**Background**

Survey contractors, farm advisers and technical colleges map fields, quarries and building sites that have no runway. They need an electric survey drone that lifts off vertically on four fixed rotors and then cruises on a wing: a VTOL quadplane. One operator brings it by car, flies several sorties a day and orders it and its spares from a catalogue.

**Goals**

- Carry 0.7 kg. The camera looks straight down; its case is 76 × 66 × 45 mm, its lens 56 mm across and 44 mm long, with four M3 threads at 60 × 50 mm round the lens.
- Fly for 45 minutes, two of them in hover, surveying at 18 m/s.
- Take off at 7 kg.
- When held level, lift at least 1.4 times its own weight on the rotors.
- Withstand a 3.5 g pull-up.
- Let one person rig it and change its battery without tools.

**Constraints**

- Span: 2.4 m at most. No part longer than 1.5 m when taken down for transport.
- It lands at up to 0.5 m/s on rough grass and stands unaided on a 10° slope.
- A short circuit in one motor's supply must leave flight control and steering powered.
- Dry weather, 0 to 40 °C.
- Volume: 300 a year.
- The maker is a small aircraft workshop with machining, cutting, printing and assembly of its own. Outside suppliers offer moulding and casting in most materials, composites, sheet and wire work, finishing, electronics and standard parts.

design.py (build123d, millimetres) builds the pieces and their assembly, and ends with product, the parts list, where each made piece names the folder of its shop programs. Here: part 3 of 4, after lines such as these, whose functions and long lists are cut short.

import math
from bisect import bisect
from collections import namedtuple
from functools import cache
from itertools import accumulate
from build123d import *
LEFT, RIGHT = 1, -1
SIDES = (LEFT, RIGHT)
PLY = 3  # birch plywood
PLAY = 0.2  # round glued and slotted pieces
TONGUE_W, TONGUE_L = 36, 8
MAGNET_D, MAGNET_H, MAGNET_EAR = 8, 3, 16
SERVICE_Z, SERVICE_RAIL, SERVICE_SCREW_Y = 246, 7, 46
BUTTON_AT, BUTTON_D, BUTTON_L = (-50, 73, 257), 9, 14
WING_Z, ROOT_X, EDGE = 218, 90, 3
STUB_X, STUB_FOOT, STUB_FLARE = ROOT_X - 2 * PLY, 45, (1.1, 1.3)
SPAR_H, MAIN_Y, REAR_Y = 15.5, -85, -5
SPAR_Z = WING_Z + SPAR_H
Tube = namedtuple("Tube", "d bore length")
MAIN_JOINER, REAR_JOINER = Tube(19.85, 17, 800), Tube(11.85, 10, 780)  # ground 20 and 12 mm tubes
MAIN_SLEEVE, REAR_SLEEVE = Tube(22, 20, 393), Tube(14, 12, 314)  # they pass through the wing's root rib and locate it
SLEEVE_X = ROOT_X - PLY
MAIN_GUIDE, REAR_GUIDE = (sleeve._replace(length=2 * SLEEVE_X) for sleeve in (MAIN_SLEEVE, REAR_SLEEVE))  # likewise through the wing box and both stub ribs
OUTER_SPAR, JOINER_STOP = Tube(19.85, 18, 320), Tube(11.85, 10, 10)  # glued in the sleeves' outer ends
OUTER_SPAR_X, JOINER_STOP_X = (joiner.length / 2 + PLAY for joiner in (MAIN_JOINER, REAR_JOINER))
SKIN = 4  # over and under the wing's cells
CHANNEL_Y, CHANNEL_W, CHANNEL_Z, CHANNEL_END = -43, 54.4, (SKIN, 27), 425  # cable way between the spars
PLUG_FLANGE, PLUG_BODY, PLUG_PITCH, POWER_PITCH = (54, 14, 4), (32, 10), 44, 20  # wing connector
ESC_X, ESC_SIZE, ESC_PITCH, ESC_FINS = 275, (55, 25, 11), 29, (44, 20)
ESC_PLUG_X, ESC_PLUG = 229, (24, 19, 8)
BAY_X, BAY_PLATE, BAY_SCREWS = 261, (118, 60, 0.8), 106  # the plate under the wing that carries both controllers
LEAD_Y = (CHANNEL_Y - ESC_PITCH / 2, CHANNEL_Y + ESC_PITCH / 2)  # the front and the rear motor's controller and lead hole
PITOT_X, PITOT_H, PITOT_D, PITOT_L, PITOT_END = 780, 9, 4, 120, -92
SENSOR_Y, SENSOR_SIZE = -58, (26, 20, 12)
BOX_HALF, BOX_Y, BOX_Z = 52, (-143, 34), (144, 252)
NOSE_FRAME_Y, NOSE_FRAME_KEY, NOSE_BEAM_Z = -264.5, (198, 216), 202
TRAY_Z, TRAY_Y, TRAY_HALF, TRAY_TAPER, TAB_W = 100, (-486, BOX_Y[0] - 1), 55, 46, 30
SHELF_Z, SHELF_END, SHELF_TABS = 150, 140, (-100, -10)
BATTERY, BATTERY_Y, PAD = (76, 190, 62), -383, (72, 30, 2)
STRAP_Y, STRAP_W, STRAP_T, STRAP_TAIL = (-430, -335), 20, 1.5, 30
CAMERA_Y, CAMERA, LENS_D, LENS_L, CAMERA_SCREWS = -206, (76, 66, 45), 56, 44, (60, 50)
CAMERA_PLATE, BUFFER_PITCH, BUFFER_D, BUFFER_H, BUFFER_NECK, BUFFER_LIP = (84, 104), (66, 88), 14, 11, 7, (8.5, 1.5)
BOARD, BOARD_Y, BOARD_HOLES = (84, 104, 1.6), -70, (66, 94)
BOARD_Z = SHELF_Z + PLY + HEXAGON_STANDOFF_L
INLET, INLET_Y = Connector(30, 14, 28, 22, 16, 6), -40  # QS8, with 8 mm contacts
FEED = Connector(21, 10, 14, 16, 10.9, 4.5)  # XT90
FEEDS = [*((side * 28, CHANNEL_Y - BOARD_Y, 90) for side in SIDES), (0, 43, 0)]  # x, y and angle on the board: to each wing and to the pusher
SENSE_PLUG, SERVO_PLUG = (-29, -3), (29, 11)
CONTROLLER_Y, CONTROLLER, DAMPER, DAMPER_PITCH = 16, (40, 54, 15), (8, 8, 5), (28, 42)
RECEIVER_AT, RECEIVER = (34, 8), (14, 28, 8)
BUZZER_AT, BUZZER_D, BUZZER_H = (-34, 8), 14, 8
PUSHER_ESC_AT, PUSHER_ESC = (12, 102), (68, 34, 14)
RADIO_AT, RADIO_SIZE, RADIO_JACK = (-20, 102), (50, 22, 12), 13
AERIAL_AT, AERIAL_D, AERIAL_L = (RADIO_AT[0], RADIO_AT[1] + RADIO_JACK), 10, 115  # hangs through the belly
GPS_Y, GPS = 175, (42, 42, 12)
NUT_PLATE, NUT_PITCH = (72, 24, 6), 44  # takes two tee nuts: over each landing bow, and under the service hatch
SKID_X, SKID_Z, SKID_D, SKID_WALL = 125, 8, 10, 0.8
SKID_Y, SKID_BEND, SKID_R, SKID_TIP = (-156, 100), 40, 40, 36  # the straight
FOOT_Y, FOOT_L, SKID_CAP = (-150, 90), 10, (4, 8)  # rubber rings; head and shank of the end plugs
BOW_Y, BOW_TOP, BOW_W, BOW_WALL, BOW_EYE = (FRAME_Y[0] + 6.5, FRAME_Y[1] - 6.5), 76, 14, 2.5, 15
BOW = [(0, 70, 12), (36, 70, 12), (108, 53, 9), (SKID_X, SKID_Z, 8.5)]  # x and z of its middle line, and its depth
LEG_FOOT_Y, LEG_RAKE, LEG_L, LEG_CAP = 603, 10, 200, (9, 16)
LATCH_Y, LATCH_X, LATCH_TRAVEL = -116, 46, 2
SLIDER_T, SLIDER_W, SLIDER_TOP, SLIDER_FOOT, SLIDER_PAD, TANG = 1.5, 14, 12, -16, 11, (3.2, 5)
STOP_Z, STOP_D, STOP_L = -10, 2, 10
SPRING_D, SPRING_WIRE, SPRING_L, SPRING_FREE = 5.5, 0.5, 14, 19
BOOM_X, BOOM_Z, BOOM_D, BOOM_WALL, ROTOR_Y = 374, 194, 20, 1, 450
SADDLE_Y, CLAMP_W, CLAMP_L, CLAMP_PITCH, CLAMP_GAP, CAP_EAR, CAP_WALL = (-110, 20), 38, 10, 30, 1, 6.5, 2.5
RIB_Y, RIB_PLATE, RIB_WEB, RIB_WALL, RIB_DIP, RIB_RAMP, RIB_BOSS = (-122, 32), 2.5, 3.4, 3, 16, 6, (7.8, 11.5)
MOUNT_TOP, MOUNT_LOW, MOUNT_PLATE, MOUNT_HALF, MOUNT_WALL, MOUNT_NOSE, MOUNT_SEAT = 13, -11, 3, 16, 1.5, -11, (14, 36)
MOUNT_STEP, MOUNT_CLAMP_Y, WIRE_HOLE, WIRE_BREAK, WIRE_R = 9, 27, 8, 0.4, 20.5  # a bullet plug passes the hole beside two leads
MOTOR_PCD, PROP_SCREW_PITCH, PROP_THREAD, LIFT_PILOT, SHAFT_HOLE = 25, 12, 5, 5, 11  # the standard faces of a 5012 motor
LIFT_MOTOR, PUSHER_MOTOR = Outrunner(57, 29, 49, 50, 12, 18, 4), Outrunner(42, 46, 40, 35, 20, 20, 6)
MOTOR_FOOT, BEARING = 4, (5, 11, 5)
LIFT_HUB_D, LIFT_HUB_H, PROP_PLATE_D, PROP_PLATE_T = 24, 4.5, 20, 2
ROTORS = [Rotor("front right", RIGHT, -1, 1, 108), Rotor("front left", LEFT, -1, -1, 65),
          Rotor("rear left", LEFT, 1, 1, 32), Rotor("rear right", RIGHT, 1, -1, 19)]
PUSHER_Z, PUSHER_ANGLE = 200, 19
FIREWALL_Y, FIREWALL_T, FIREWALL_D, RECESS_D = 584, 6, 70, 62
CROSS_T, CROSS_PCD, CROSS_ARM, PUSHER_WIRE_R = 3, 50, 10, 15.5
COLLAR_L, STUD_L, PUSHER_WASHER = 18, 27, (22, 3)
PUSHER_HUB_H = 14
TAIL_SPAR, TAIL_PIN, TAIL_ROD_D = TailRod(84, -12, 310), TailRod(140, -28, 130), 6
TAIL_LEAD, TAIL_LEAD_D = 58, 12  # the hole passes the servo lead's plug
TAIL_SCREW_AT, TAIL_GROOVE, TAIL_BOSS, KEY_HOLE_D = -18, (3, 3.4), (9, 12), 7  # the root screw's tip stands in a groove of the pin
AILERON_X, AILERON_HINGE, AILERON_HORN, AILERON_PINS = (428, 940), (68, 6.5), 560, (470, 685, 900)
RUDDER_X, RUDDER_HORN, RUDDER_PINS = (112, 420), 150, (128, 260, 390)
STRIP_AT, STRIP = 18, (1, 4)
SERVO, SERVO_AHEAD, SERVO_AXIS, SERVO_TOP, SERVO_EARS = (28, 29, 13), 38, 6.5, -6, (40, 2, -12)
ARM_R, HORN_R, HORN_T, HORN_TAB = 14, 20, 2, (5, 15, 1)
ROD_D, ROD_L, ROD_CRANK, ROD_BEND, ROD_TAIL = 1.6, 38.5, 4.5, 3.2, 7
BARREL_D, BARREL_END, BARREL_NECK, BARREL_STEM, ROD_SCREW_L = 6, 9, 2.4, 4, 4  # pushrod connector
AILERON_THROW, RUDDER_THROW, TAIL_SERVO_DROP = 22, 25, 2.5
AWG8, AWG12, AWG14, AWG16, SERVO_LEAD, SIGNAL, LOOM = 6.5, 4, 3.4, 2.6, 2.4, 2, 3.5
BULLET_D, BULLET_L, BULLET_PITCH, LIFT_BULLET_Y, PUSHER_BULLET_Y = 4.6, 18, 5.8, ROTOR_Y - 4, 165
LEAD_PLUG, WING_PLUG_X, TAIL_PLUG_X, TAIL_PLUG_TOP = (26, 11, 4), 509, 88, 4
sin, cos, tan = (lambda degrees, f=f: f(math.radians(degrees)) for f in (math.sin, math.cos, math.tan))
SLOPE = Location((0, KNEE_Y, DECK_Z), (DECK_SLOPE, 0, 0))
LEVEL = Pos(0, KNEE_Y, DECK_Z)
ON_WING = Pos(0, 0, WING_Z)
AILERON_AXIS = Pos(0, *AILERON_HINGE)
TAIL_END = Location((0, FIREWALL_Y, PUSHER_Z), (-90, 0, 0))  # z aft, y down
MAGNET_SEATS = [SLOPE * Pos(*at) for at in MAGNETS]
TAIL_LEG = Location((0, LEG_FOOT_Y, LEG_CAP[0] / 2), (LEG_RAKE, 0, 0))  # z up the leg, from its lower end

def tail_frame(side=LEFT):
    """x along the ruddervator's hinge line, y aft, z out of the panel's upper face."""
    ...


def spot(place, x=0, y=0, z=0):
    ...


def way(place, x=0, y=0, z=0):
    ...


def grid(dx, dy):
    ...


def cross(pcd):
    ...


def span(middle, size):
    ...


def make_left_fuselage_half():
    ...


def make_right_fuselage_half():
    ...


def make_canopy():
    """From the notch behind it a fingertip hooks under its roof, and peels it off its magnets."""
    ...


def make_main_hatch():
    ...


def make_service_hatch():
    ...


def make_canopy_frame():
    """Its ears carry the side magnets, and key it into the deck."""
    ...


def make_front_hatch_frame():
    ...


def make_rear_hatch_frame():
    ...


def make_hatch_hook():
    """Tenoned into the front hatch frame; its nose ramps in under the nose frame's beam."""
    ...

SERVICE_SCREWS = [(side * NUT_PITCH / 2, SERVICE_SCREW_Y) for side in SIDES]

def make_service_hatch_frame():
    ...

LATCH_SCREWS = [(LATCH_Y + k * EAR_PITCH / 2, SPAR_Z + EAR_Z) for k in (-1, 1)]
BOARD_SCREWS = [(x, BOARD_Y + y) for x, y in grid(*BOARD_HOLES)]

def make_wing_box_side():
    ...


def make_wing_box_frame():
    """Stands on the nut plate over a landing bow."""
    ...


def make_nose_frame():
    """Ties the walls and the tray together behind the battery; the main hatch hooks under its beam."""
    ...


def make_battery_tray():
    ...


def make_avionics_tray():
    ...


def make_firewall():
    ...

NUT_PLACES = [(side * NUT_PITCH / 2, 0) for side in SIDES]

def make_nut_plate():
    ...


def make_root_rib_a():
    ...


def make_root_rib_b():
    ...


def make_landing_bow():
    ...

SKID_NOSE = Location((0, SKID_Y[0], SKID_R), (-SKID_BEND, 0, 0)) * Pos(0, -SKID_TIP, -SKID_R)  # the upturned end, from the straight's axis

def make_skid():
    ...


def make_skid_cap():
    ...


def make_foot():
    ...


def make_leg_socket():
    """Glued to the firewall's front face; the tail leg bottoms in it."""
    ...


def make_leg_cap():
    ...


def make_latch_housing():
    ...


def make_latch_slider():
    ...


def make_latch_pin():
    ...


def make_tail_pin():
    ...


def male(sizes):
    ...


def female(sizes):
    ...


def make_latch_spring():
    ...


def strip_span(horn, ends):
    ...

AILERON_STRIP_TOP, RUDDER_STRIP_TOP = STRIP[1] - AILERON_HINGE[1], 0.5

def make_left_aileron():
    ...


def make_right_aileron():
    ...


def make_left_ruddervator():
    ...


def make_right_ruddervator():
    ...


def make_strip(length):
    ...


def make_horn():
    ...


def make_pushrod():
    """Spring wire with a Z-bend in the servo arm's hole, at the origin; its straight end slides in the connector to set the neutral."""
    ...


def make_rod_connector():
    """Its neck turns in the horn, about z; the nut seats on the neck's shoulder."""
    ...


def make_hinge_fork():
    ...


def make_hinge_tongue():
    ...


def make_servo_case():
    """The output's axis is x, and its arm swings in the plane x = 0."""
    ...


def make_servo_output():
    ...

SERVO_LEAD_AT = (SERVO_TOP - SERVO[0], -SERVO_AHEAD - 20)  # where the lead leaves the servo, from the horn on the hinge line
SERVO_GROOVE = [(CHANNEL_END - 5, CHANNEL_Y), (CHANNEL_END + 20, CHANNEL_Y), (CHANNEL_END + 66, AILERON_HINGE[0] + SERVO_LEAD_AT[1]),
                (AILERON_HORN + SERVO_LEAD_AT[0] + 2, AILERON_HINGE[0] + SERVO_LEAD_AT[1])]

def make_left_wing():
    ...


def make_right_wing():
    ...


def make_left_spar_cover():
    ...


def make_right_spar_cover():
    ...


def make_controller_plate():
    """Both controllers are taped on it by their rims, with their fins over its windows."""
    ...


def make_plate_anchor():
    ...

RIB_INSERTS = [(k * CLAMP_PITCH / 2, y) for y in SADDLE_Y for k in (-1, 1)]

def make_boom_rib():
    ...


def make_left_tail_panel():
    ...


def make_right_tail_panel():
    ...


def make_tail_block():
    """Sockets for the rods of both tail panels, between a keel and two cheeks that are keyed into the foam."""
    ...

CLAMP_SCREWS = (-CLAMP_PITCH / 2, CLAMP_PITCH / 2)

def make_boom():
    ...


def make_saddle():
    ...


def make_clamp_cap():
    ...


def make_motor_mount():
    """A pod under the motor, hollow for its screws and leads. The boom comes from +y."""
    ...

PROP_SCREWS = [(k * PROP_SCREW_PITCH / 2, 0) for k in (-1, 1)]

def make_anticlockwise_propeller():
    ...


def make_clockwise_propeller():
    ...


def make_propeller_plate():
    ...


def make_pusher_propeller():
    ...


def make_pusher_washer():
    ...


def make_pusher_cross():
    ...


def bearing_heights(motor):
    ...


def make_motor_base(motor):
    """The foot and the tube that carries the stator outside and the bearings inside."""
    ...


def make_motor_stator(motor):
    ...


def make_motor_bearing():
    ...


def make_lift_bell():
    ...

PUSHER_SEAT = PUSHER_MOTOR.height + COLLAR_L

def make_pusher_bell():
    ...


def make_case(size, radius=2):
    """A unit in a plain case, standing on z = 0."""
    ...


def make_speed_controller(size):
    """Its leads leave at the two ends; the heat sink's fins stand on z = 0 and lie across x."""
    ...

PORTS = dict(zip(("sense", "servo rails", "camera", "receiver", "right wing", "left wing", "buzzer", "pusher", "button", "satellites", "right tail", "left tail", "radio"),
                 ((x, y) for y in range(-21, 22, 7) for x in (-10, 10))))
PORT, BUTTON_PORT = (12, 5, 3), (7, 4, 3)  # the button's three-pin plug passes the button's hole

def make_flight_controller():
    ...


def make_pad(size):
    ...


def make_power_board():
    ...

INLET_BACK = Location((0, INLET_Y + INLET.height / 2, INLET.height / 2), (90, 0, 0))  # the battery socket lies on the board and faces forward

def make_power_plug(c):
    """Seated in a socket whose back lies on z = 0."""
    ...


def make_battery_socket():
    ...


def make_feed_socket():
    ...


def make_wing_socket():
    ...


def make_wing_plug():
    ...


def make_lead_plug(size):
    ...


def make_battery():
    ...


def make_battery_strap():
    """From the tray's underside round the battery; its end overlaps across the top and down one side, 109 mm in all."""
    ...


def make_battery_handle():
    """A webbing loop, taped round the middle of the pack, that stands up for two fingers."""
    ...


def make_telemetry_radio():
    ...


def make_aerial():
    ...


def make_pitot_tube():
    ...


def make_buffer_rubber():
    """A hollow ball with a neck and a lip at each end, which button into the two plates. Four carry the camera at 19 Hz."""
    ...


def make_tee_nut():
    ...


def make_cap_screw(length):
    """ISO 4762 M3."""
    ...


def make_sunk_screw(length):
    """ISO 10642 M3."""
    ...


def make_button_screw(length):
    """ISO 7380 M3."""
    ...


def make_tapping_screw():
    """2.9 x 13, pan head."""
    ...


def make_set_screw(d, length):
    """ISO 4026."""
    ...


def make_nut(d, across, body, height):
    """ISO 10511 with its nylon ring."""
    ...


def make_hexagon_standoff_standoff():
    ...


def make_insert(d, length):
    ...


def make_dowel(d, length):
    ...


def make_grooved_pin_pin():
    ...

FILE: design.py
# ---------------------------------------------------------------- where the pieces stand

FLIP = Rot(180, 0, 0)
SHELF_TOP, TRAY_TOP, BOARD_TOP = SHELF_Z + PLY, TRAY_Z + PLY, BOARD_Z + BOARD[2]
CAMERA_Z = TRAY_TOP + BUFFER_H + PLY
MOTOR_Z = BOOM_Z + MOUNT_TOP


def outward(side, x, y, z):
    """z points away from the centre plane."""
    return Pos(side * x, y, z) * Rot(0, side * 90, 0)


def turned(side):
    return Rot(0, 0, 0 if side == LEFT else 180)


def mating(side, toward):
    """A connector's face between the root ribs; toward is the way along x in which it mates."""
    return Pos(side * (ROOT_X - PLY), CHANNEL_Y, SPAR_Z) * turned(toward) * Location(Plane.YZ)


LATCHES = [Pos(side * LATCH_X, LATCH_Y, SPAR_Z) * turned(side) for side in SIDES]
SOCKETS, PLUGS = ([mating(side, k * side) for side in SIDES] for k in (1, -1))
MOUNTS = [Pos(r.side * BOOM_X, r.end * ROTOR_Y, BOOM_Z) * Rot(0, 0, 90 + 90 * r.end) for r in ROTORS]
MOTORS = [mount * Pos(0, 0, MOUNT_TOP) for mount in MOUNTS]
BELLS = [Pos(motor.position) * Rot(0, 0, r.angle) for motor, r in zip(MOTORS, ROTORS)]
HUBS = [bell * Pos(0, 0, LIFT_MOTOR.height) for bell in BELLS]
SADDLES = [Pos(side * BOOM_X, y, BOOM_Z) for side in SIDES for y in SADDLE_Y]
MOUNT_CLAMPS = [mount * Pos(0, MOUNT_CLAMP_Y) for mount in MOUNTS]
ON_BOOM = Pos(0, CLAMP_L / 2) * Rot(90, 0, 0)
UNDER_CAP = [Pos(x, 0, -CLAMP_GAP / 2 - CAP_EAR) * FLIP for x in CLAMP_SCREWS]
PUSHER = TAIL_END * Pos(0, 0, FIREWALL_T + CROSS_T)
PUSHER_HUB = PUSHER * Rot(0, 0, PUSHER_ANGLE - 90) * Pos(0, 0, PUSHER_SEAT + PUSHER_HUB_H)
SERVO_PLUGS = [*(Pos(side * WING_PLUG_X, SERVO_GROOVE[3][1], WING_Z + SKIN + LEAD_PLUG[2] / 2) for side in SIDES),
               *(tail_frame(side) * Pos(side * TAIL_PLUG_X, -TAIL_LEAD, TAIL_PLUG_TOP - LEAD_PLUG[1] / 2) * Rot(90, 0, 0) for side in SIDES)]
ROOT_SCREWS = [tail_frame(side) * Pos(side * TAIL_SCREW_AT, -TAIL_PIN.ahead, -TAIL_BOSS[1]) * FLIP for side in SIDES]
NUT_PLATES = [*(Pos(0, y, BOW_TOP + NUT_PLATE[2]) * FLIP for y in BOW_Y), Pos(0, SERVICE_SCREW_Y, SERVICE_Z - PLY - NUT_PLATE[2])]  # z toward the screws
SKIDS = [Pos(side * SKID_X, 0, SKID_Z) for side in SIDES]
SKID_ENDS = [SKID_NOSE * Rot(90, 0, 0), Location((0, SKID_Y[1], 0), (-90, 0, 0))]
BAYS = [Pos(side * BAY_X, CHANNEL_Y, WING_Z) * turned(side) for side in SIDES]
ANCHORS = [bay * Pos(k * BAY_SCREWS / 2, 0) for bay in BAYS for k in (-1, 1)]
ON_BOARD = Pos(0, BOARD_Y, BOARD_TOP)
FEED_SOCKETS = [ON_BOARD * Pos(x, y) * Rot(0, 0, angle) for x, y, angle in FEEDS]
ESC_LEAD_H = 8.6  # where the leads enter and leave a lift controller

Control = namedtuple("Control", "name side frame ends horn pins strip_top drop throw pose")
CONTROLS = [
    Control("left aileron", LEFT, ON_WING * AILERON_AXIS, AILERON_X, AILERON_HORN, AILERON_PINS, AILERON_STRIP_TOP, 0, AILERON_THROW, -18),
    Control("right aileron", RIGHT, ON_WING * AILERON_AXIS, AILERON_X, AILERON_HORN, AILERON_PINS, AILERON_STRIP_TOP, 0, AILERON_THROW, 8),
    *(Control(f"{name} ruddervator", side, tail_frame(side), RUDDER_X, RUDDER_HORN, RUDDER_PINS, RUDDER_STRIP_TOP, TAIL_SERVO_DROP, RUDDER_THROW, 0)
      for name, side in (("left", LEFT), ("right", RIGHT)))]


def arm_angle(c, deflection):
    """The servo arm's angle, aft from straight down, that holds the surface at this deflection."""
    dy, dz = SERVO_AHEAD + HORN_R * sin(deflection), HORN_R * cos(deflection) - c.drop
    reach = math.hypot(dy, dz)
    return math.degrees(math.atan2(dy, dz) - math.acos((ARM_R ** 2 + reach ** 2 - ROD_L ** 2) / (2 * ARM_R * reach)))


def deflected(c):
    return c.frame * Rot(c.pose, 0, 0)


def horn_place(c):
    return deflected(c) * Pos(c.side * c.horn)


def strip_place(c):
    return deflected(c) * Pos(c.side * sum(strip_span(c.horn, c.ends)) / 2, STRIP_AT + 1, c.strip_top)


def servo_axis(c):
    return c.frame * Pos(c.side * c.horn, -SERVO_AHEAD, -c.drop)


def arm_place(c):
    return servo_axis(c) * Rot(arm_angle(c, c.pose), 0, 0) * turned(c.side)


def pushrod_place(c):
    start, end = spot(arm_place(c), z=-ARM_R), spot(horn_place(c), z=-HORN_R)
    across = way(c.frame, c.side)
    return Location(Plane(start, x_dir=across, z_dir=across.cross(end - start)))


def connector_place(c):
    return pushrod_place(c) * Pos(0, ROD_L) * Rot(0, 90, 0)


# ---------------------------------------------------------------- wiring

def lead(d, colour, points):
    """A lead through corner points, bent at a little over three diameters."""
    points = [Vector(p) for p in points]
    legs = [(b - a).normalized() for a, b in zip(points, points[1:])]
    through = [(points[0], legs[0])]
    for corner, before, after in zip(points[1:], legs, legs[1:]):
        reach = 3.3 * d * tan(before.get_angle(after) / 2)
        through += [(corner - before * reach, before), (corner + after * reach, after)]
    through.append((points[-1], legs[-1]))
    return {"d": d, "finish": f"{colour} rubber", "through": [["frame", [round(v, 2) for v in p], [round(v, 4) for v in u]] for p, u in through]}


def beside(points, shift):
    """The same way at a steady distance; shift is square to its first leg."""
    points = [Vector(p) for p in points]
    legs = [(b - a).normalized() for a, b in zip(points, points[1:])]
    out = [points[0] + shift]
    for corner, before, after in zip(points[1:], legs, legs[1:]):
        mitre = (before + after).normalized()
        out.append(corner + shift - before * (shift.dot(mitre) / before.dot(mitre)))
        shift -= mitre * (2 * shift.dot(mitre))
    return out + [points[-1] + shift]


def port(name, height, *rest):
    """A way that rises from a plug on the flight controller to a height, and goes on from there."""
    x, y = PORTS[name]
    return [(x, CONTROLLER_Y + y, SHELF_TOP + DAMPER[2] + CONTROLLER[2] + PORT[2]), (x, CONTROLLER_Y + y, height), *rest]


def arch(name, height, x, y, z):
    return port(name, height, (x, y, height), (x, y, z))


POLES, PHASES = (("red", -1), ("black", 1)), ("red", "yellow", "black")
PLUG_BACK = PLY + PLUG_FLANGE[2]


def lift_bullet(side, end, k):
    """The middle of one phase's plug, in the pod under its motor."""
    r = BULLET_PITCH / 2 / sin(60)
    return Vector(side * (BOOM_X + r * cos(120 * k)), end * LIFT_BULLET_Y, BOOM_Z - 2 + end * r * sin(120 * k))


def pusher_bullet(k):
    """Behind its controller, under the service hatch."""
    return Vector(PUSHER_ESC_AT[0] + (k - 1) * BULLET_PITCH, PUSHER_BULLET_Y, SHELF_TOP + PUSHER_ESC[2] / 2)


def feed_pole(i, k):
    """Where a lead leaves one of the three plugs on the power board."""
    return spot(FEED_SOCKETS[i], k * FEED.pitch / 2, 0, FEED.socket + FEED.plug)


BULLETS = [lift_bullet(r.side, r.end, k) for r in ROTORS for k in range(3)] + [pusher_bullet(k) for k in range(3)]


def plugged(d, colour, before, middle, half, after):
    """Two leads and the plug between them; half reaches from its middle to its far end."""
    return [lead(d, colour, [*before, middle - half]), lead(d, colour, [middle + half, *after])]


def wing_leads(side):
    name = "left" if side == LEFT else "right"
    at = lambda x, y, h: Vector(side * x, y, WING_Z + h)
    socket, plug, inlet, outlet = ROOT_X - PLY - PLUG_BACK, ROOT_X - PLY + PLUG_BACK, *span(ESC_X, ESC_SIZE[0])
    leads = [lead(LOOM, "grey", port(f"{name} wing", 212, (side * 14, CHANNEL_Y, 212), at(38, CHANNEL_Y, SPAR_H), at(socket, CHANNEL_Y, SPAR_H)))]
    through_plug = lambda d, colour, y0, h, y: plugged(
        d, colour, [at(plug, y0, h), at(plug + 20, y0, h), at(inlet - 85, y, h), at(inlet - 55, y, ESC_LEAD_H)],
        at(ESC_PLUG_X, y, ESC_LEAD_H), Vector(side * ESC_PLUG[0] / 2, 0), [at(inlet, y, ESC_LEAD_H)])
    for colour, k in POLES:
        y, pole = CHANNEL_Y + k * POWER_PITCH / 2, feed_pole(SIDES.index(side), k)
        leads.append(lead(AWG12, colour, [pole, (pole.X, pole.Y, SPAR_Z), at(socket, y, SPAR_H)]))
        for end, middle in zip((-1, 1), LEAD_Y):
            leads += through_plug(AWG14, colour, y, SPAR_H + 1.8 * end, middle + 6 * k)
    for end, y in zip((-1, 1), LEAD_Y):
        leads += through_plug(SIGNAL, "white", CHANNEL_Y + 3 * end, 11, y)
        motor = end * (ROTOR_Y + WIRE_R)
        route = [at(outlet, y, ESC_LEAD_H), at(outlet + 19, y, ESC_LEAD_H), at(outlet + 37, y, RIB_DIP + 3.5), at(BOOM_X, y, RIB_DIP + 3.5), (side * BOOM_X, y, BOOM_Z - 2),
                 (side * BOOM_X, motor, BOOM_Z - 2), (side * BOOM_X, motor, MOTOR_Z + MOTOR_FOOT + 1)]
        for k, colour in enumerate(PHASES):
            points = beside(route, Vector(0, sin(120 * k), cos(120 * k)) * (AWG16 * 0.58))
            leads += plugged(AWG16, colour, points[:-2], lift_bullet(side, end, k), Vector(0, end * BULLET_L / 2), points[-2:])
    h, past_rib = SKIN + LEAD_PLUG[2] / 2, BOOM_X + CLAMP_W / 2
    leads += plugged(SERVO_LEAD, "orange", [at(plug, CHANNEL_Y, 21), at(past_rib, CHANNEL_Y, 21), at(*SERVO_GROOVE[0], 9), *(at(x, y, h) for x, y in SERVO_GROOVE[1:3])],
                     at(WING_PLUG_X, SERVO_GROOVE[3][1], h), Vector(side * LEAD_PLUG[0] / 2, 0), [at(AILERON_HORN + SERVO_LEAD_AT[0], SERVO_GROOVE[3][1], h)])
    y = CHANNEL_Y - 4
    if side == LEFT:
        leads.append(lead(SERVO_LEAD, "grey", [at(plug, y, 21), at(past_rib, y, 21), at(CHANNEL_END - 6, SENSOR_Y, 8), at(PITOT_X - SENSOR_SIZE[0] / 2, SENSOR_Y, 8)]))
        leads.append(lead(PITOT_D, "white", [at(PITOT_X, PITOT_END, PITOT_H), at(PITOT_X, SENSOR_Y - SENSOR_SIZE[1] / 2, PITOT_H)]))
    frame = tail_frame(side)
    to_tail = port(f"{name} tail", 198, (side * 24, 200, 198), (side * 24, 290, 168), (side * 8, 380, 168), spot(frame, -side * 8, -TAIL_LEAD))
    return leads + plugged(SERVO_LEAD, "orange", to_tail, spot(frame, side * TAIL_PLUG_X, -TAIL_LEAD), way(frame, side * LEAD_PLUG[0] / 2),
                           [spot(frame, side * (RUDDER_HORN + SERVO_LEAD_AT[0]), -TAIL_LEAD)])


def fuselage_leads():
    esc_x, esc_z, (esc_in, esc_out) = PUSHER_ESC_AT[0], SHELF_TOP + PUSHER_ESC[2] / 2, span(PUSHER_ESC_AT[1], PUSHER_ESC[0])
    pack, leads = BATTERY_Y + BATTERY[1] / 2, []
    for colour, k in POLES:
        end = spot(ON_BOARD * INLET_BACK, k * INLET.pitch / 2, 0, INLET.socket + INLET.plug)
        leads.append(lead(AWG8, colour, [(end.X, pack, 156), (end.X, pack + 18, 156), (end.X, pack + 44, end.Z), end]))
        pole, x = feed_pole(2, k), esc_x + 9 + 3 * k
        leads.append(lead(AWG12, colour, [pole, (pole.X, pole.Y, 208), (30 + 3 * k, -2, 208), (30 + 3 * k, 38, 188), (x, 54, esc_z), (x, esc_in, esc_z)]))
    for k, colour in enumerate(PHASES):
        plug, z = pusher_bullet(k), PUSHER_Z + (k - 1) * (AWG14 + 0.1)
        leads += plugged(AWG14, colour, [(plug.X, esc_out, esc_z)], plug, Vector(0, BULLET_L / 2),
                         [(plug.X, 400, esc_z), (PUSHER_WIRE_R, 540, z), (PUSHER_WIRE_R, spot(PUSHER, z=MOTOR_FOOT + 1).Y, z)])
    return leads + [
        lead(LOOM, "grey", arch("sense", 195, SENSE_PLUG[0], BOARD_Y + SENSE_PLUG[1], BOARD_TOP)),
        lead(LOOM, "red", port("servo rails", 201, (16, -40, 201), *((SERVO_PLUG[0], BOARD_Y + SERVO_PLUG[1], z) for z in (201, BOARD_TOP)))),
        lead(LOOM, "black", arch("camera", 204, -20, CAMERA_Y + 15, CAMERA_Z + CAMERA[2])),
        lead(SIGNAL, "grey", arch("receiver", 190, *RECEIVER_AT, SHELF_TOP + RECEIVER[2])),
        lead(SIGNAL, "grey", arch("buzzer", 190, *BUZZER_AT, SHELF_TOP + BUZZER_H)),
        lead(SIGNAL, "white", port("pusher", 188, (-2, 36, 188), (4, esc_in - 18, 188), (4, esc_in - 18, esc_z), (4, esc_in, esc_z))),
        lead(SIGNAL, "grey", arch("radio", 188, RADIO_AT[0], RADIO_AT[1] - RADIO_JACK, SHELF_TOP + RADIO_SIZE[2])),
        lead(SIGNAL, "grey", arch("button", 210, *BUTTON_AT[:2], BUTTON_AT[2] - BUTTON_L)),
        lead(LOOM, "black", arch("satellites", 210, 0, GPS_Y, SERVICE_Z - PLY - GPS[2]))]


# ---------------------------------------------------------------- what joins, moves and goes together

def of(name, *numbers):
    return [f"{name}-{n}" for n in numbers or (1,)]


def nth(name, index, each):
    """The copies that belong to one of several like sub-assemblies."""
    return of(name, *range(index * each + 1, (index + 1) * each + 1))


def glued(copies, *to):
    return [[a, b, "glue"] for a in copies for b in to]


def put(copies, way_in=None, travel=60, **more):
    return {"put": copies, **({"from": [round(v, 5) for v in way_in], "travel": travel} if way_in else {}), **more}


def group(name, *steps):
    return {"group": name, "steps": list(steps)}


def hinge(name, on, place, axis, travel=None):
    return {"name": name, "type": "hinge", "on": on, "moves": name, "at": list(place), "axis": list(axis), **({"range": travel} if travel else {})}


def tapped(d, pitch, places, z0, z1, male=False):
    return [{"male": male, "d": d, "pitch": pitch, "from": [x, y, z0], "to": [x, y, z1]} for x, y in places]


ABOVE, BELOW, AHEAD, BEHIND = (0, 0, 1), (0, 0, -1), (0, -1, 0), (0, 1, 0)
HALVES = ["Left fuselage half-1", "Right fuselage half-1"]
STUB_RIBS, WING_RIBS = ["Root rib A-1", "Root rib B-1"], ["Root rib B-2", "Root rib A-2"]
PROPELLERS = ["Anticlockwise propeller-1", "Clockwise propeller-1", "Anticlockwise propeller-2", "Clockwise propeller-2"]
HANDS = ["Left", "Right"]
SLIDE_ON = [[0, -TONGUE_L - 2, 0], [0, 0, 80]]  # a hatch with a tongue, from its place outward


def surface_copy(i):
    return f"{CONTROLS[i].name.capitalize()}-1"


def strip_copy(i):
    return f"{'Aileron' if i < 2 else 'Ruddervator'} strip-{i % 2 + 1}"


def carrier_copy(i):
    return f"{HANDS[i % 2]} {'wing' if i < 2 else 'tail panel'}-1"


def control_steps(i):
    c, n = CONTROLS[i], i + 1
    under, outboard = way(deflected(c), z=-1), way(c.frame, c.side)
    return [*(put([fork, tongue], way(c.frame, y=1), 90) for fork, tongue in zip(nth("Hinge fork", i, 3), nth("Hinge tongue", i, 3))),
            group(c.name, put([surface_copy(i)]), put([strip_copy(i)], under, 20), put(of("Horn", n), under, 20),
                  put(of("Rod connector", n), outboard, 15), put(of("Rod nut", n), -outboard, 15)),
            put([f"@{c.name}"], way(deflected(c), y=1), 90),
            put(of("Servo case", n) + of("Servo arm", n), way(c.frame, z=-1), 40),
            put(of("Pushrod", n), in_place="threaded"), put(of("Rod screw", n), outboard, 10)]

def mount_group(i):
    n = i + 1
    motor = of("Lift motor base", n) + of("Lift motor stator", n) + of("Lift motor bell", n) + nth("Lift motor bearing", i, 2)
    return group(f"{ROTORS[i].name} mount", put(of("Motor mount", n)), put(of("Mount pin", n), ABOVE, 20), put(motor, ABOVE, 20), put(nth("Motor screw", i, 4), BELOW, 40))


def wing_group(i):
    side, hand, n = SIDES[i], HANDS[i], i + 1
    inboard, outboard = (-side, 0, 0), (side, 0, 0)
    rotors = [k for k, r in enumerate(ROTORS) if r.side == side]
    return group(
        f"{hand} wing", put(of(f"{hand} wing")),
        group(f"{hand} spars", put(of("Boom rib", n)), put(nth("Rib insert", i, 4), BELOW, 30), put(of("Main sleeve", n) + of("Rear sleeve", n), inboard, 150),
              put(of("Outer spar", n) + of("Joiner stop", n), outboard, 100)),
        put([f"@{hand} spars"], BELOW), *([put(of("Pitot tube"), AHEAD, 90)] if side == LEFT else []),
        group(f"{hand} cover", put(of(f"{hand} spar cover")), put(nth("Plate anchor", i, 2) + of("Servo plug", n), ABOVE), put(nth("Anchor insert", i, 2), BELOW, 20)),
        put([f"@{hand} cover"], BELOW), *([put(of("Airspeed sensor"), BELOW)] if side == LEFT else []),
        group(f"{hand} root", put([WING_RIBS[i]]), put(of("Wing plug", n), outboard, 20), put(nth("Connector screw", 2 + i, 2), inboard, 20), put(of("Latch pin", n), inboard, 40)),
        put([f"@{hand} root"], inboard), *control_steps(i),
        group(f"{hand} boom", put(of("Boom", n)), *(step for k in rotors for step in (
            mount_group(k), put([f"@{ROTORS[k].name} mount"], ABOVE, 40), put(of("Clamp cap", 5 + k), BELOW, 30), put(nth("Mount screw", k, 2), BELOW, 30)))),
        put(nth("Controller plug", i, 2), BELOW),
        group(f"{hand} controllers", put(of("Controller plate", n)), put(nth("Lift controller", i, 2), ABOVE)),
        put([f"@{hand} controllers"], BELOW), put(nth("Plate screw", i, 2), BELOW),
        put(nth("Saddle", i, 2), BELOW), put([f"@{hand} boom"], BELOW, 100), put(nth("Clamp cap", i, 2), BELOW), put(nth("Saddle screw", i, 4), BELOW),
        put([copy for k in rotors for copy in nth("Motor plug", k, 3)], BELOW, 30))


def box_side_group(i):
    side, hand, n = SIDES[i], HANDS[i], i + 1
    return group(f"{hand} box side", put(of("Wing box side", n)),
                 group(f"{hand} latch", put(of("Latch housing", n)), put(of("Latch spring", n), ABOVE), put(of("Latch slider", n), ABOVE), put(of("Latch stop", n), (side, 0, 0), 20)),
                 put([f"@{hand} latch"], (-side, 0, 0), 30), put(nth("Latch screw", i, 2), (side, 0, 0), 20))


def order():
    seam = (-1, 0, 0)
    steps = [
        put(HALVES[:1]),
        *(step for i, plate in enumerate(NUT_PLATES) for step in (
            group(f"nut plate {i + 1}", put(of("Nut plate", i + 1)), put(nth("Tee nut", 2 + i, 2), way(plate, z=-1), 20)), put([f"@nut plate {i + 1}"], seam, 80))),
        group("battery tray", put(of("Battery tray")), put(of("Nose frame"), ABOVE), put(of("Battery pad", 1, 2), ABOVE),
              put(of("Battery strap", 1, 2), in_place="threaded"), put(nth("Buffer rubber", 0, 4), ABOVE, 20)),
        put(["@battery tray"], seam, 120),
        group("wing box", put(of("Avionics tray")), put(nth("Standoff", 0, 4), ABOVE), put(nth("Standoff screw", 0, 4), BELOW),
              group("power board", put(of("Power board")), put(of("Battery socket") + nth("Feed socket", 0, 3), ABOVE)), put(["@power board"], ABOVE), put(nth("Board screw", 0, 4), ABOVE),
              put(nth("Damping pad", 0, 4), ABOVE), put(of("Flight controller") + of("Receiver") + of("Buzzer"), ABOVE),
              put(of("Wing box frame", 1), AHEAD), put(of("Wing box frame", 2), BEHIND, 130),
              *(step for i, side in enumerate(SIDES) for step in (box_side_group(i), put([f"@{HANDS[i]} box side"], (side, 0, 0))))),
        put(["@wing box"], seam, 120),
        group("firewall", put(of("Firewall")), put(nth("Tee nut", 0, 4) + of("Leg socket"), AHEAD, 20)), put(["@firewall"], seam, 80),
        group("tail block", put(of("Tail block")), *(put(of("Root insert", i + 1), way(place, z=1), 20) for i, place in enumerate(ROOT_SCREWS))),
        put(["@tail block"], seam, 100),
        put(HALVES[1:], seam, 120), put(of("Main guide") + of("Rear guide"), (1, 0, 0), 200),
        put(nth("Magnet", 0, 3), way(SLOPE, z=1)),
        group("undercarriage", put(of("Skid")), put(of("Foot", 1), BEHIND, 270), put(of("Skid", 2), ABOVE), put(of("Foot", 3), BEHIND, 270),
              put(of("Landing bow", 1), BEHIND, 260), put(of("Landing bow", 2), BEHIND, 100), put(of("Foot", 2, 4), BEHIND, 30),
              *(put(of("Skid cap", k + 1, k + 3), way(end, z=1), 20) for k, end in enumerate(SKID_ENDS))),
        put(["@undercarriage"], BELOW), put(nth("Bow screw", 0, 4), BELOW),
        put(of("Tail leg"), way(TAIL_LEG, z=-1), 80), put(of("Leg cap"), way(TAIL_LEG, z=-1), 20), put(of("Safety button"), ABOVE),
        put(of("Pusher controller") + of("Telemetry radio"), ABOVE, 130), put(of("Aerial"), BELOW, 100),
        group("camera", put(of("Camera plate")), put(of("Camera"), ABOVE, 80), put(nth("Camera screw", 0, 4), BELOW)),
        put(["@camera"], ABOVE, 220)]
    for i, side in enumerate(SIDES):
        hand, n, frame = HANDS[i], i + 1, tail_frame(side)
        steps += [group(f"{hand} stub rib", put([STUB_RIBS[i]]), put(of("Wing socket", n), (-side, 0, 0), 20), put(nth("Connector screw", i, 2), (side, 0, 0), 20)),
                  put([f"@{hand} stub rib"], (side, 0, 0)),
                  group(f"{hand} tail", put(of(f"{hand} tail panel")), put(of("Tail spar", n) + of("Tail pin", n) + of("Servo plug", 2 + n), way(frame, z=-1), 30),
                        *control_steps(2 + i)),
                  put([f"@{hand} tail"], way(frame, side), 120), put(of("Root screw", n), way(frame, z=-1), 80)]
    steps += [group("pusher motor", put(of("Pusher motor base") + of("Pusher motor stator") + of("Pusher motor bell") + nth("Pusher motor bearing", 0, 2)),
                    put(of("Pusher cross"), AHEAD, 20), put(nth("Cross screw", 0, 4), AHEAD, 20)),
              put(["@pusher motor"], BEHIND), put(nth("Firewall screw", 0, 4), BEHIND, 110),
              put(nth("Motor plug", len(ROTORS), 3) + nth("Feed plug", 0, 3), ABOVE, 130),
              group("service hatch", put(of("Service hatch frame")), put(of("Service hatch"), ABOVE), put(of("Satellite receiver"), BELOW)),
              put(["@service hatch"], path=SLIDE_ON), put(of("Service screw", 1, 2), ABOVE),
              group("battery", put(of("Battery")), put(of("Battery handle"), AHEAD, 120)),
              put(["@battery"], ABOVE, 160),  # still unplugged; its weight keeps the aircraft on both skids while only one wing is on
              put(of("Main joiner") + of("Rear joiner"), (1, 0, 0), 520)]
    for i, side in enumerate(SIDES):
        steps += [wing_group(i), put([f"@{HANDS[i]} wing"], (side, 0, 0), 340, aside={f"Latch slider-{i + 1}": [0, 0, 0.5 - LATCH_TRAVEL]})]
    return steps + [
        put(of("Battery plug"), path=[[0, -25, 0], [0, 0, 130]]),
        put(PROPELLERS, ABOVE, 20), put(nth("Propeller plate", 0, 4), ABOVE, 20), put(nth("Propeller screw", 0, 8), ABOVE, 20),
        put(of("Pusher propeller"), BEHIND), put(of("Pusher washer"), BEHIND), put(of("Pusher nut"), BEHIND),
        group("main hatch", put(of("Main hatch")), put(of("Front hatch frame") + of("Rear hatch frame"), BELOW), put(of("Hatch hook"), way(SLOPE, z=-1), 20)),
        put(["@main hatch"], path=SLIDE_ON),
        group("canopy", put(of("Canopy")), put(of("Canopy frame"), BELOW), put(nth("Magnet", 1, 3), way(SLOPE, z=-1))), put(["@canopy"], way(SLOPE, z=1))]


def joins():
    # Screws in metal threads go in with medium threadlocker, and the tail's root screws have a nylon patch; neither is listed
    # Sleeves, guides and locking pins are bonded with the joiners in them and the panels in place, which serve as their gauges
    # A latch pin is bonded drawn out against its slider, with a 1 mm shim between the root ribs, which leaves the slider room to catch
    listed = [
        [*HALVES, "glue"],
        *glued(of("Wing box frame", 1, 2) + of("Nose frame") + of("Battery tray") + of("Firewall") + of("Tail block") + nth("Nut plate", 0, 3) + of("Magnet"), *HALVES),
        *glued(of("Wing box side", 1, 2) + of("Wing box frame", 1, 2) + nth("Damping pad", 0, 4) + of("Receiver") + of("Buzzer") + of("Pusher controller") + of("Telemetry radio"), "Avionics tray-1"),
        *glued(of("Wing box side", 1, 2), *of("Wing box frame", 1, 2)), *glued(of("Nose frame") + of("Battery pad", 1, 2), "Battery tray-1"),
        *glued(of("Nut plate", 1), "Wing box frame-1"), *glued(of("Nut plate", 2, 3), "Wing box frame-2"),
        *glued(of("Main guide") + of("Rear guide"), *of("Wing box side", 1, 2), *STUB_RIBS),
        *glued(nth("Damping pad", 0, 4), "Flight controller-1"), *glued(of("Safety button"), HALVES[1]),
        *glued(of("Canopy") + nth("Magnet", 1, 3), "Canopy frame-1"), *([f"Magnet-{n}", f"Magnet-{n + 3}", "magnet"] for n in (1, 2, 3)),
        *glued(of("Main hatch") + of("Hatch hook"), "Front hatch frame-1"), *glued(of("Main hatch"), "Rear hatch frame-1"),
        *glued(of("Service hatch") + of("Satellite receiver"), "Service hatch frame-1"),
        *([nut, "Firewall-1", "press"] for nut in nth("Tee nut", 0, 4)), *([nut, f"Nut plate-{i + 1}", "press"] for i in range(3) for nut in nth("Tee nut", 2 + i, 2)),
        *([insert, "Tail block-1", "press"] for insert in of("Root insert", 1, 2)),
        *glued(of("Skid", 1, 2), *of("Landing bow", 1, 2)), *glued(of("Firewall") + of("Tail leg"), "Leg socket-1"), ["Leg cap-1", "Tail leg-1", "press"],
        *([socket, "Power board-1", "solder"] for socket in of("Battery socket") + nth("Feed socket", 0, 3)),
        ["Battery plug-1", "Battery socket-1", "press"], *([f"Feed plug-{n}", f"Feed socket-{n}", "press"] for n in (1, 2, 3)),
        *([strap, "Battery-1", "tie"] for strap in of("Battery strap", 1, 2)), *glued(of("Battery strap", 1, 2), "Battery tray-1"), *glued(of("Battery handle"), "Battery-1"),
        *([ball, plate, "snap"] for ball in nth("Buffer rubber", 0, 4) for plate in ("Battery tray-1", "Camera plate-1")),
        *glued(of("Pitot tube") + of("Airspeed sensor"), "Left wing-1")]
    for i, hand in enumerate(HANDS):
        n, wing, cover = i + 1, f"{hand} wing-1", f"{hand} spar cover-1"
        sleeves = of("Main sleeve", n) + of("Rear sleeve", n)
        listed += [*glued(of("Wing box side", n) + [STUB_RIBS[i]] + of("Magnet", 1 + n), HALVES[i]), *([part, f"Skid-{n}", "press"] for part in nth("Foot", i, 2) + nth("Skid cap", i, 2)),
                   *glued(sleeves + of("Outer spar", n) + of("Boom rib", n) + of("Latch pin", n) + [WING_RIBS[i], cover], wing),
                   *glued(sleeves, f"Boom rib-{n}", WING_RIBS[i]), *glued(of("Outer spar", n), sleeves[0]), *glued(of("Joiner stop", n), sleeves[1]), *glued(of("Latch pin", n), WING_RIBS[i]),
                   *glued(nth("Plate anchor", i, 2) + of("Servo plug", n), cover), *glued(nth("Lift controller", i, 2), f"Controller plate-{n}"),
                   *([insert, anchor, "press"] for insert, anchor in zip(nth("Anchor insert", i, 2), nth("Plate anchor", i, 2))),
                   *([insert, f"Boom rib-{n}", "press"] for insert in nth("Rib insert", i, 4)),
                   *glued(of("Tail spar", n) + of("Tail pin", n) + of("Servo plug", 2 + n), f"{hand} tail panel-1"),
                   *([cap, f"Boom-{n}", "clamp"] for cap in nth("Clamp cap", i, 2))]
    for i, r in enumerate(ROTORS):
        listed += [[f"Mount pin-{i + 1}", f"Motor mount-{i + 1}", "press"], [f"Clamp cap-{5 + i}", f"Boom-{SIDES.index(r.side) + 1}", "clamp"]]
    for i in range(len(CONTROLS)):
        listed += glued(nth("Hinge fork", i, 3) + of("Servo case", i + 1), carrier_copy(i))
        listed += glued(nth("Hinge tongue", i, 3) + of("Horn", i + 1) + [strip_copy(i)], surface_copy(i))
    return listed


def mechanisms():
    """Bodies, joints, loops, drives and springs."""
    bodies, joints, loops, drives, springs, stops = {"frame": HALVES}, [], [], [], [], []
    for i, r in enumerate(ROTORS):
        name, n = f"{r.name} rotor", i + 1
        bodies[name] = of("Lift motor bell", n) + [PROPELLERS[i]] + of("Propeller plate", n) + nth("Propeller screw", i, 2)
        joints.append(hinge(name, "frame", MOTORS[i].position, (0, 0, r.sense)))
        drives.append({"joint": name, "by": of("Lift motor base", n) + of("Lift motor bell", n), "rated": 0.6, "peak": 0.9, "speed": 6800 * 6})  # at 25 A and 37 A; a front rotor hovers at 0.54
    bodies["pusher"] = of("Pusher motor bell") + of("Pusher propeller") + of("Pusher washer") + of("Pusher nut")
    joints.append(hinge("pusher", "frame", PUSHER.position, AHEAD))
    drives.append({"joint": "pusher", "by": of("Pusher motor base") + of("Pusher motor bell"), "rated": 0.5, "peak": 0.85, "speed": 9000 * 6})  # at 28 A and 47 A
    for i, c in enumerate(CONTROLS):
        n, axis, servo, pushrod = i + 1, way(c.frame, 1), f"{c.name} servo", f"{c.name} pushrod"
        bodies |= {servo: of("Servo arm", n), pushrod: [f"{part}-{n}" for part in ("Pushrod", "Rod connector", "Rod nut", "Rod screw")],
                   c.name: [surface_copy(i), strip_copy(i)] + of("Horn", n) + nth("Hinge tongue", i, 3)}
        joints += [hinge(servo, "frame", servo_axis(c).position, axis, [round(arm_angle(c, k * c.throw) - arm_angle(c, c.pose), 1) for k in (-1, 1)]),
                   hinge(pushrod, servo, pushrod_place(c).position, axis),
                   hinge(c.name, "frame", horn_place(c).position, axis, [k * c.throw - c.pose for k in (-1, 1)])]
        loops.append({"between": [pushrod, c.name], "at": list(spot(horn_place(c), z=-HORN_R)), "axis": list(axis)})
        drives.append({"joint": servo, "by": of("Servo case", n) + of("Servo arm", n), "rated": 0.15, "peak": 0.45, "speed": 400})
    for i, latch in enumerate(LATCHES):
        name, n = f"{HANDS[i].lower()} wing latch", i + 1
        bodies[name] = of("Latch slider", n)
        joints.append({"name": name, "type": "slide", "on": "frame", "moves": name, "at": list(latch.position), "axis": BELOW, "range": [0, LATCH_TRAVEL]})
        stops += [{"joint": name, "at": at, "between": of("Latch slider", n) + of("Latch stop", n)} for at in (0, LATCH_TRAVEL)]
        springs.append({"copy": f"Latch spring-{n}", "from": ["frame", list(spot(latch, z=SLIDER_FOOT - SPRING_L))], "to": [name, list(spot(latch, z=SLIDER_FOOT))]})
    return {"bodies": bodies, "joints": joints, "loops": loops, "drives": drives, "springs": springs, "stops": stops}


def flight(lift, pusher, *deflections):
    return {**{f"{r.name} rotor": 360 * lift for r in ROTORS}, "pusher": 360 * pusher,
            **{f"{c.name} servo": round(arm_angle(c, d) - arm_angle(c, c.pose), 1) for c, d in zip(CONTROLS, deflections)}}


def made(material, finish, *names):
    return {name: {"folder": name.lower().replace(" ", "_"), "material": material, "finish": finish} for name in names}


def unit(what, material, finish, grams, **more):
    return {"bought": what, "material": material, "finish": finish, "grams": grams, **more}


def carbon(what, d, bore, length):
    return unit(f"carbon fibre {what}, {length} long", "carbon fibre", "black plastic", round(math.pi / 4 * (d * d - bore * bore) * length * 0.00155, 1))


def motor_parts(name, what, grams, bell_threads):
    return {f"{name} base": unit(what, "aluminium 7075", "black anodised", grams[0], threads=tapped(3, 0.5, cross(MOTOR_PCD), 0, MOTOR_FOOT)),
            f"{name} stator": unit(what, "copper on silicon steel", "copper", grams[1]),
            f"{name} bell": unit(what, "aluminium and steel", "black anodised", grams[2], threads=bell_threads),
            f"{name} bearing": unit(what, "bearing steel", "steel", 2)}


if __name__ == "__main__":
    m3 = {length: make_cap_screw(length) for length in (5, 6, 8, 10, 16, 20, 35)}
    sunk_screw, service_screw, plate_screw, tapping_screw, tee_nut = make_sunk_screw(6), make_sunk_screw(10), make_button_screw(6), make_tapping_screw(), make_tee_nut()
    standoff, insert, anchor_insert = make_hexagon_standoff_standoff(), make_insert(3, 6), make_insert(3, 4)
    magnet, foot, mount_pin, latch_stop = make_dowel(MAGNET_D, MAGNET_H), make_foot(), make_grooved_pin_pin(), make_dowel(STOP_D, STOP_L)
    box_side, box_frame, rib_a, rib_b, bow = make_wing_box_side(), make_wing_box_frame(), make_root_rib_a(), make_root_rib_b(), make_landing_bow()
    nut_plate, skid, skid_cap, controller_plate, anchor = make_nut_plate(), make_skid(), make_skid_cap(), make_controller_plate(), make_plate_anchor()
    housing, slider, pin, spring = make_latch_housing(), make_latch_slider(), make_latch_pin(), make_latch_spring()
    main_sleeve, rear_sleeve, outer_spar, joiner_stop = female(MAIN_SLEEVE), female(REAR_SLEEVE), male(OUTER_SPAR), male(JOINER_STOP)
    tail_spar, tail_pin = male(Tube(TAIL_ROD_D, 0, TAIL_SPAR.length)), make_tail_pin()
    boom, boom_rib, saddle, cap, mount = make_boom(), make_boom_rib(), make_saddle(), make_clamp_cap(), make_motor_mount()
    lift_base, lift_stator, lift_bell, bearing = make_motor_base(LIFT_MOTOR), make_motor_stator(LIFT_MOTOR), make_lift_bell(), make_motor_bearing()
    anticlockwise, clockwise, propeller_plate = make_anticlockwise_propeller(), make_clockwise_propeller(), make_propeller_plate()
    fork, tongue, horn, pushrod, servo_case, servo_arm = make_hinge_fork(), make_hinge_tongue(), make_horn(), make_pushrod(), make_servo_case(), make_servo_output()
    rod_connector, m2_nut, rod_screw = make_rod_connector(), make_nut(2, 4, 1.6, 2.2), make_set_screw(3, ROD_SCREW_L)
    servo_plug, controller_plug, bullet = make_lead_plug(LEAD_PLUG), make_lead_plug(ESC_PLUG), make_dowel(BULLET_D, BULLET_L)
    aileron_strip, rudder_strip = (make_strip(b - a) for a, b in (strip_span(AILERON_HORN, AILERON_X), strip_span(RUDDER_HORN, RUDDER_X)))
    socket, plug, lift_controller, strap = make_wing_socket(), make_wing_plug(), make_speed_controller(ESC_SIZE), make_battery_strap()
    feed_socket, feed_plug, buffer_rubber, battery_pad, damping_pad = make_feed_socket(), make_power_plug(FEED), make_buffer_rubber(), make_pad(PAD), make_pad(DAMPER)
    under_deck = Pos(0, 0, -PLY)

    assembly = Compound(children=[
        Pos() * make_left_fuselage_half(),  # Left fuselage half-1
        Pos() * make_right_fuselage_half(),  # Right fuselage half-1
        Pos() * make_canopy(),  # Canopy-1
        Pos() * make_main_hatch(),  # Main hatch-1
        SLOPE * under_deck * make_canopy_frame(),  # Canopy frame-1
        SLOPE * under_deck * make_front_hatch_frame(),  # Front hatch frame-1
        LEVEL * under_deck * make_rear_hatch_frame(),  # Rear hatch frame-1
        Location(Plane.YZ.offset(-PLY / 2)) * make_hatch_hook(),  # Hatch hook-1
        Pos() * make_service_hatch(),  # Service hatch-1
        Pos(0, 0, SERVICE_Z) * under_deck * make_service_hatch_frame(),  # Service hatch frame-1
        *[Pos(x, y, SERVICE_Z) * service_screw for x, y in SERVICE_SCREWS],  # Service screw
        *[seat * Pos(0, 0, z) * magnet for z in (-PLY - MAGNET_H, -PLY) for seat in MAGNET_SEATS],  # Magnet
        *[Location(Plane.YZ.offset(x)) * box_side for x in (BOX_HALF, -BOX_HALF - PLY)],  # Wing box side
        *[Location(Plane.XZ.offset(-y)) * box_frame for y in (BOX_Y[0] + PLY, BOX_Y[1])],  # Wing box frame
        Location(Plane.XZ.offset(-NOSE_FRAME_Y - PLY / 2)) * make_nose_frame(),  # Nose frame-1
        *[place * nut_plate for place in NUT_PLATES],  # Nut plate
        Pos(0, 0, TRAY_Z) * make_battery_tray(),  # Battery tray-1
        Pos(0, 0, SHELF_Z) * make_avionics_tray(),  # Avionics tray-1
        *[ON_WING * Location(Plane.YZ.offset(x)) * rib_a for x in (STUB_X, -ROOT_X)],  # Root rib A
        *[ON_WING * Location(Plane.YZ.offset(x)) * rib_b for x in (-STUB_X - PLY, ROOT_X - PLY)],  # Root rib B
        *[place * socket for place in SOCKETS],  # Wing socket
        *[place * plug for place in PLUGS],  # Wing plug
        *[place * Pos(k * PLUG_PITCH / 2) * sunk_screw for place in SOCKETS + PLUGS for k in (-1, 1)],  # Connector screw
        *[Pos(0, y) * Rot(90, 0, 0) * bow for y in BOW_Y],  # Landing bow
        *[Pos(x, y, BOW_TOP - BOW[0][2]) * FLIP * m3[20] for y in BOW_Y for x, _ in NUT_PLACES],  # Bow screw
        *[place * skid for place in SKIDS],  # Skid
        *[place * end * skid_cap for place in SKIDS for end in SKID_ENDS],  # Skid cap
        *[place * Pos(0, y) * Rot(90, 0, 0) * foot for place in SKIDS for y in FOOT_Y],  # Foot
        Pos() * make_leg_socket(),  # Leg socket-1
        TAIL_LEG * male(Tube(TAIL_ROD_D, 0, LEG_L)),  # Tail leg-1
        TAIL_LEG * make_leg_cap(),  # Leg cap-1
        *[latch * housing for latch in LATCHES],  # Latch housing
        *[latch * slider for latch in LATCHES],  # Latch slider
        *[latch * Pos(0, 0, SLIDER_FOOT - SPRING_L) * spring for latch in LATCHES],  # Latch spring
        *[outward(side, BOX_HALF - STOP_L - PLAY / 2, LATCH_Y, SPAR_Z + STOP_Z) * latch_stop for side in SIDES],  # Latch stop
        *[outward(side, BOX_HALF + PLY, y, z) * tapping_screw for side in SIDES for y, z in LATCH_SCREWS],  # Latch screw
        *[outward(side, 0, LATCH_Y, SPAR_Z) * pin for side in SIDES],  # Latch pin
        outward(LEFT, -MAIN_JOINER.length / 2, MAIN_Y, SPAR_Z) * male(MAIN_JOINER),  # Main joiner-1
        outward(LEFT, -REAR_JOINER.length / 2, REAR_Y, SPAR_Z) * male(REAR_JOINER),  # Rear joiner-1
        outward(LEFT, -SLEEVE_X, MAIN_Y, SPAR_Z) * female(MAIN_GUIDE),  # Main guide-1
        outward(LEFT, -SLEEVE_X, REAR_Y, SPAR_Z) * female(REAR_GUIDE),  # Rear guide-1

        ON_WING * make_left_wing(),  # Left wing-1
        ON_WING * make_right_wing(),  # Right wing-1
        ON_WING * make_left_spar_cover(),  # Left spar cover-1
        ON_WING * make_right_spar_cover(),  # Right spar cover-1
        *[outward(side, SLEEVE_X, MAIN_Y, SPAR_Z) * main_sleeve for side in SIDES],  # Main sleeve
        *[outward(side, SLEEVE_X, REAR_Y, SPAR_Z) * rear_sleeve for side in SIDES],  # Rear sleeve
        *[outward(side, OUTER_SPAR_X, MAIN_Y, SPAR_Z) * outer_spar for side in SIDES],  # Outer spar
        *[outward(side, JOINER_STOP_X, REAR_Y, SPAR_Z) * joiner_stop for side in SIDES],  # Joiner stop
        *[Pos(side * BOOM_X, 0, WING_Z) * boom_rib for side in SIDES],  # Boom rib
        *[Pos(side * BOOM_X + x, y, WING_Z) * FLIP * insert for side in SIDES for x, y in RIB_INSERTS],  # Rib insert
        *[place * controller_plate for place in BAYS],  # Controller plate
        *[place * anchor for place in ANCHORS],  # Plate anchor
        *[place * Pos(0, 0, BAY_PLATE[2]) * FLIP * anchor_insert for place in ANCHORS],  # Anchor insert
        *[place * FLIP * plate_screw for place in ANCHORS],  # Plate screw
        *[Pos(side * ESC_X, y, WING_Z + BAY_PLATE[2]) * lift_controller for side in SIDES for y in LEAD_Y],  # Lift controller
        *[Pos(side * ESC_PLUG_X, y, WING_Z + ESC_LEAD_H) * controller_plug for side in SIDES for y in LEAD_Y],  # Controller plug
        Pos(PITOT_X, SENSOR_Y, WING_Z) * make_case(SENSOR_SIZE, 1),  # Airspeed sensor-1
        Pos(PITOT_X, PITOT_END, WING_Z + PITOT_H) * Rot(90, 0, 0) * make_pitot_tube(),  # Pitot tube-1

        tail_frame(LEFT) * make_left_tail_panel(),  # Left tail panel-1
        tail_frame(RIGHT) * make_right_tail_panel(),  # Right tail panel-1
        *[tail_frame(side) * outward(side, TAIL_SPAR.start, -TAIL_SPAR.ahead, 0) * tail_spar for side in SIDES],  # Tail spar
        *[tail_frame(side) * outward(side, 0, -TAIL_PIN.ahead, 0) * tail_pin for side in SIDES],  # Tail pin
        Pos() * make_tail_block(),  # Tail block-1
        *[place * insert for place in ROOT_SCREWS],  # Root insert
        *[place * m3[10] for place in ROOT_SCREWS],  # Root screw

        deflected(CONTROLS[0]) * make_left_aileron(),  # Left aileron-1
        deflected(CONTROLS[1]) * make_right_aileron(),  # Right aileron-1
        deflected(CONTROLS[2]) * make_left_ruddervator(),  # Left ruddervator-1
        deflected(CONTROLS[3]) * make_right_ruddervator(),  # Right ruddervator-1
        *[strip_place(c) * aileron_strip for c in CONTROLS[:2]],  # Aileron strip
        *[strip_place(c) * rudder_strip for c in CONTROLS[2:]],  # Ruddervator strip
        *[c.frame * Pos(c.side * x) * fork for c in CONTROLS for x in c.pins],  # Hinge fork
        *[deflected(c) * Pos(c.side * x) * tongue for c in CONTROLS for x in c.pins],  # Hinge tongue
        *[horn_place(c) * horn for c in CONTROLS],  # Horn
        *[pushrod_place(c) * pushrod for c in CONTROLS],  # Pushrod
        *[connector_place(c) * rod_connector for c in CONTROLS],  # Rod connector
        *[connector_place(c) * Pos(0, 0, -HORN_T / 2 - PLAY) * FLIP * m2_nut for c in CONTROLS],  # Rod nut
        *[connector_place(c) * Pos(0, 0, ROD_CRANK + ROD_D / 2 + ROD_SCREW_L) * rod_screw for c in CONTROLS],  # Rod screw
        *[place * servo_plug for place in SERVO_PLUGS],  # Servo plug
        *[servo_axis(c) * Rot(0, 90 - 90 * c.side, 0) * servo_case for c in CONTROLS],  # Servo case
        *[arm_place(c) * servo_arm for c in CONTROLS],  # Servo arm

        *[Pos(side * BOOM_X, 0, BOOM_Z) * boom for side in SIDES],  # Boom
        *[place * ON_BOOM * saddle for place in SADDLES],  # Saddle
        *[place * ON_BOOM * cap for place in SADDLES + MOUNT_CLAMPS],  # Clamp cap
        *[place * under * m3[35] for place in SADDLES for under in UNDER_CAP],  # Saddle screw
        *[place * mount for place in MOUNTS],  # Motor mount
        *[place * under * m3[16] for place in MOUNT_CLAMPS for under in UNDER_CAP],  # Mount screw
        *[place * Pos(0, 0, MOUNT_TOP) * mount_pin for place in MOUNT_CLAMPS],  # Mount pin
        *[place * lift_base for place in MOTORS],  # Lift motor base
        *[place * lift_stator for place in MOTORS],  # Lift motor stator
        *[place * Pos(0, 0, z) * bearing for place in MOTORS for z in bearing_heights(LIFT_MOTOR)],  # Lift motor bearing
        *[place * lift_bell for place in BELLS],  # Lift motor bell
        *[place * Pos(x, y, -MOUNT_PLATE) * FLIP * m3[6] for place in MOTORS for x, y in cross(MOTOR_PCD)],  # Motor screw
        *[Pos(middle) * Rot(90, 0, 0) * Pos(0, 0, -BULLET_L / 2) * bullet for middle in BULLETS],  # Motor plug
        *[hub * anticlockwise for hub in HUBS[::2]],  # Anticlockwise propeller
        *[hub * clockwise for hub in HUBS[1::2]],  # Clockwise propeller
        *[hub * Pos(0, 0, LIFT_HUB_H) * propeller_plate for hub in HUBS],  # Propeller plate
        *[hub * Pos(x, y, LIFT_HUB_H + PROP_PLATE_T) * m3[10] for hub in HUBS for x, y in PROP_SCREWS],  # Propeller screw

        TAIL_END * make_firewall(),  # Firewall-1
        *[TAIL_END * Pos(x, y) * tee_nut for x, y in cross(CROSS_PCD)],  # Tee nut
        *[place * Pos(x, y) * tee_nut for place in NUT_PLATES for x, y in NUT_PLACES],  # Tee nut
        PUSHER * Pos(0, 0, -CROSS_T) * make_pusher_cross(),  # Pusher cross-1
        *[PUSHER * Pos(x, y, -CROSS_T) * FLIP * sunk_screw for x, y in cross(MOTOR_PCD)],  # Cross screw
        *[PUSHER * Pos(x, y) * m3[8] for x, y in cross(CROSS_PCD)],  # Firewall screw
        PUSHER * make_motor_base(PUSHER_MOTOR),  # Pusher motor base-1
        PUSHER * make_motor_stator(PUSHER_MOTOR),  # Pusher motor stator-1
        *[PUSHER * Pos(0, 0, z) * bearing for z in bearing_heights(PUSHER_MOTOR)],  # Pusher motor bearing
        PUSHER * make_pusher_bell(),  # Pusher motor bell-1
        PUSHER_HUB * FLIP * make_pusher_propeller(),  # Pusher propeller-1
        PUSHER_HUB * make_pusher_washer(),  # Pusher washer-1
        PUSHER_HUB * Pos(0, 0, PUSHER_WASHER[1]) * make_nut(6, 10, 5.2, 7),  # Pusher nut-1

        *[Pos(0, y, TRAY_TOP) * battery_pad for y in STRAP_Y],  # Battery pad
        Pos(0, BATTERY_Y, TRAY_TOP + PAD[2]) * make_battery(),  # Battery-1
        Pos(0, BATTERY_Y, TRAY_TOP + PAD[2]) * make_battery_handle(),  # Battery handle-1
        *[Pos(0, y, TRAY_Z) * strap for y in STRAP_Y],  # Battery strap
        *[Pos(x, y, SHELF_TOP) * standoff for x, y in BOARD_SCREWS],  # Standoff
        *[Pos(x, y, SHELF_Z) * FLIP * m3[6] for x, y in BOARD_SCREWS],  # Standoff screw
        *[Pos(x, y, BOARD_TOP) * m3[5] for x, y in BOARD_SCREWS],  # Board screw
        Pos(0, BOARD_Y, BOARD_Z) * make_power_board(),  # Power board-1
        ON_BOARD * make_battery_socket(),  # Battery socket-1
        ON_BOARD * INLET_BACK * make_power_plug(INLET),  # Battery plug-1
        *[place * feed_socket for place in FEED_SOCKETS],  # Feed socket
        *[place * feed_plug for place in FEED_SOCKETS],  # Feed plug
        *[Pos(x, CONTROLLER_Y + y, SHELF_TOP) * damping_pad for x, y in grid(*DAMPER_PITCH)],  # Damping pad
        Pos(0, CONTROLLER_Y, SHELF_TOP + DAMPER[2]) * make_flight_controller(),  # Flight controller-1
        Pos(*RADIO_AT, SHELF_TOP) * Rot(0, 0, 90) * make_telemetry_radio(),  # Telemetry radio-1
        Pos(*AERIAL_AT, SHELF_TOP) * make_aerial(),  # Aerial-1
        Pos(*RECEIVER_AT, SHELF_TOP) * make_case(RECEIVER, 1),  # Receiver-1
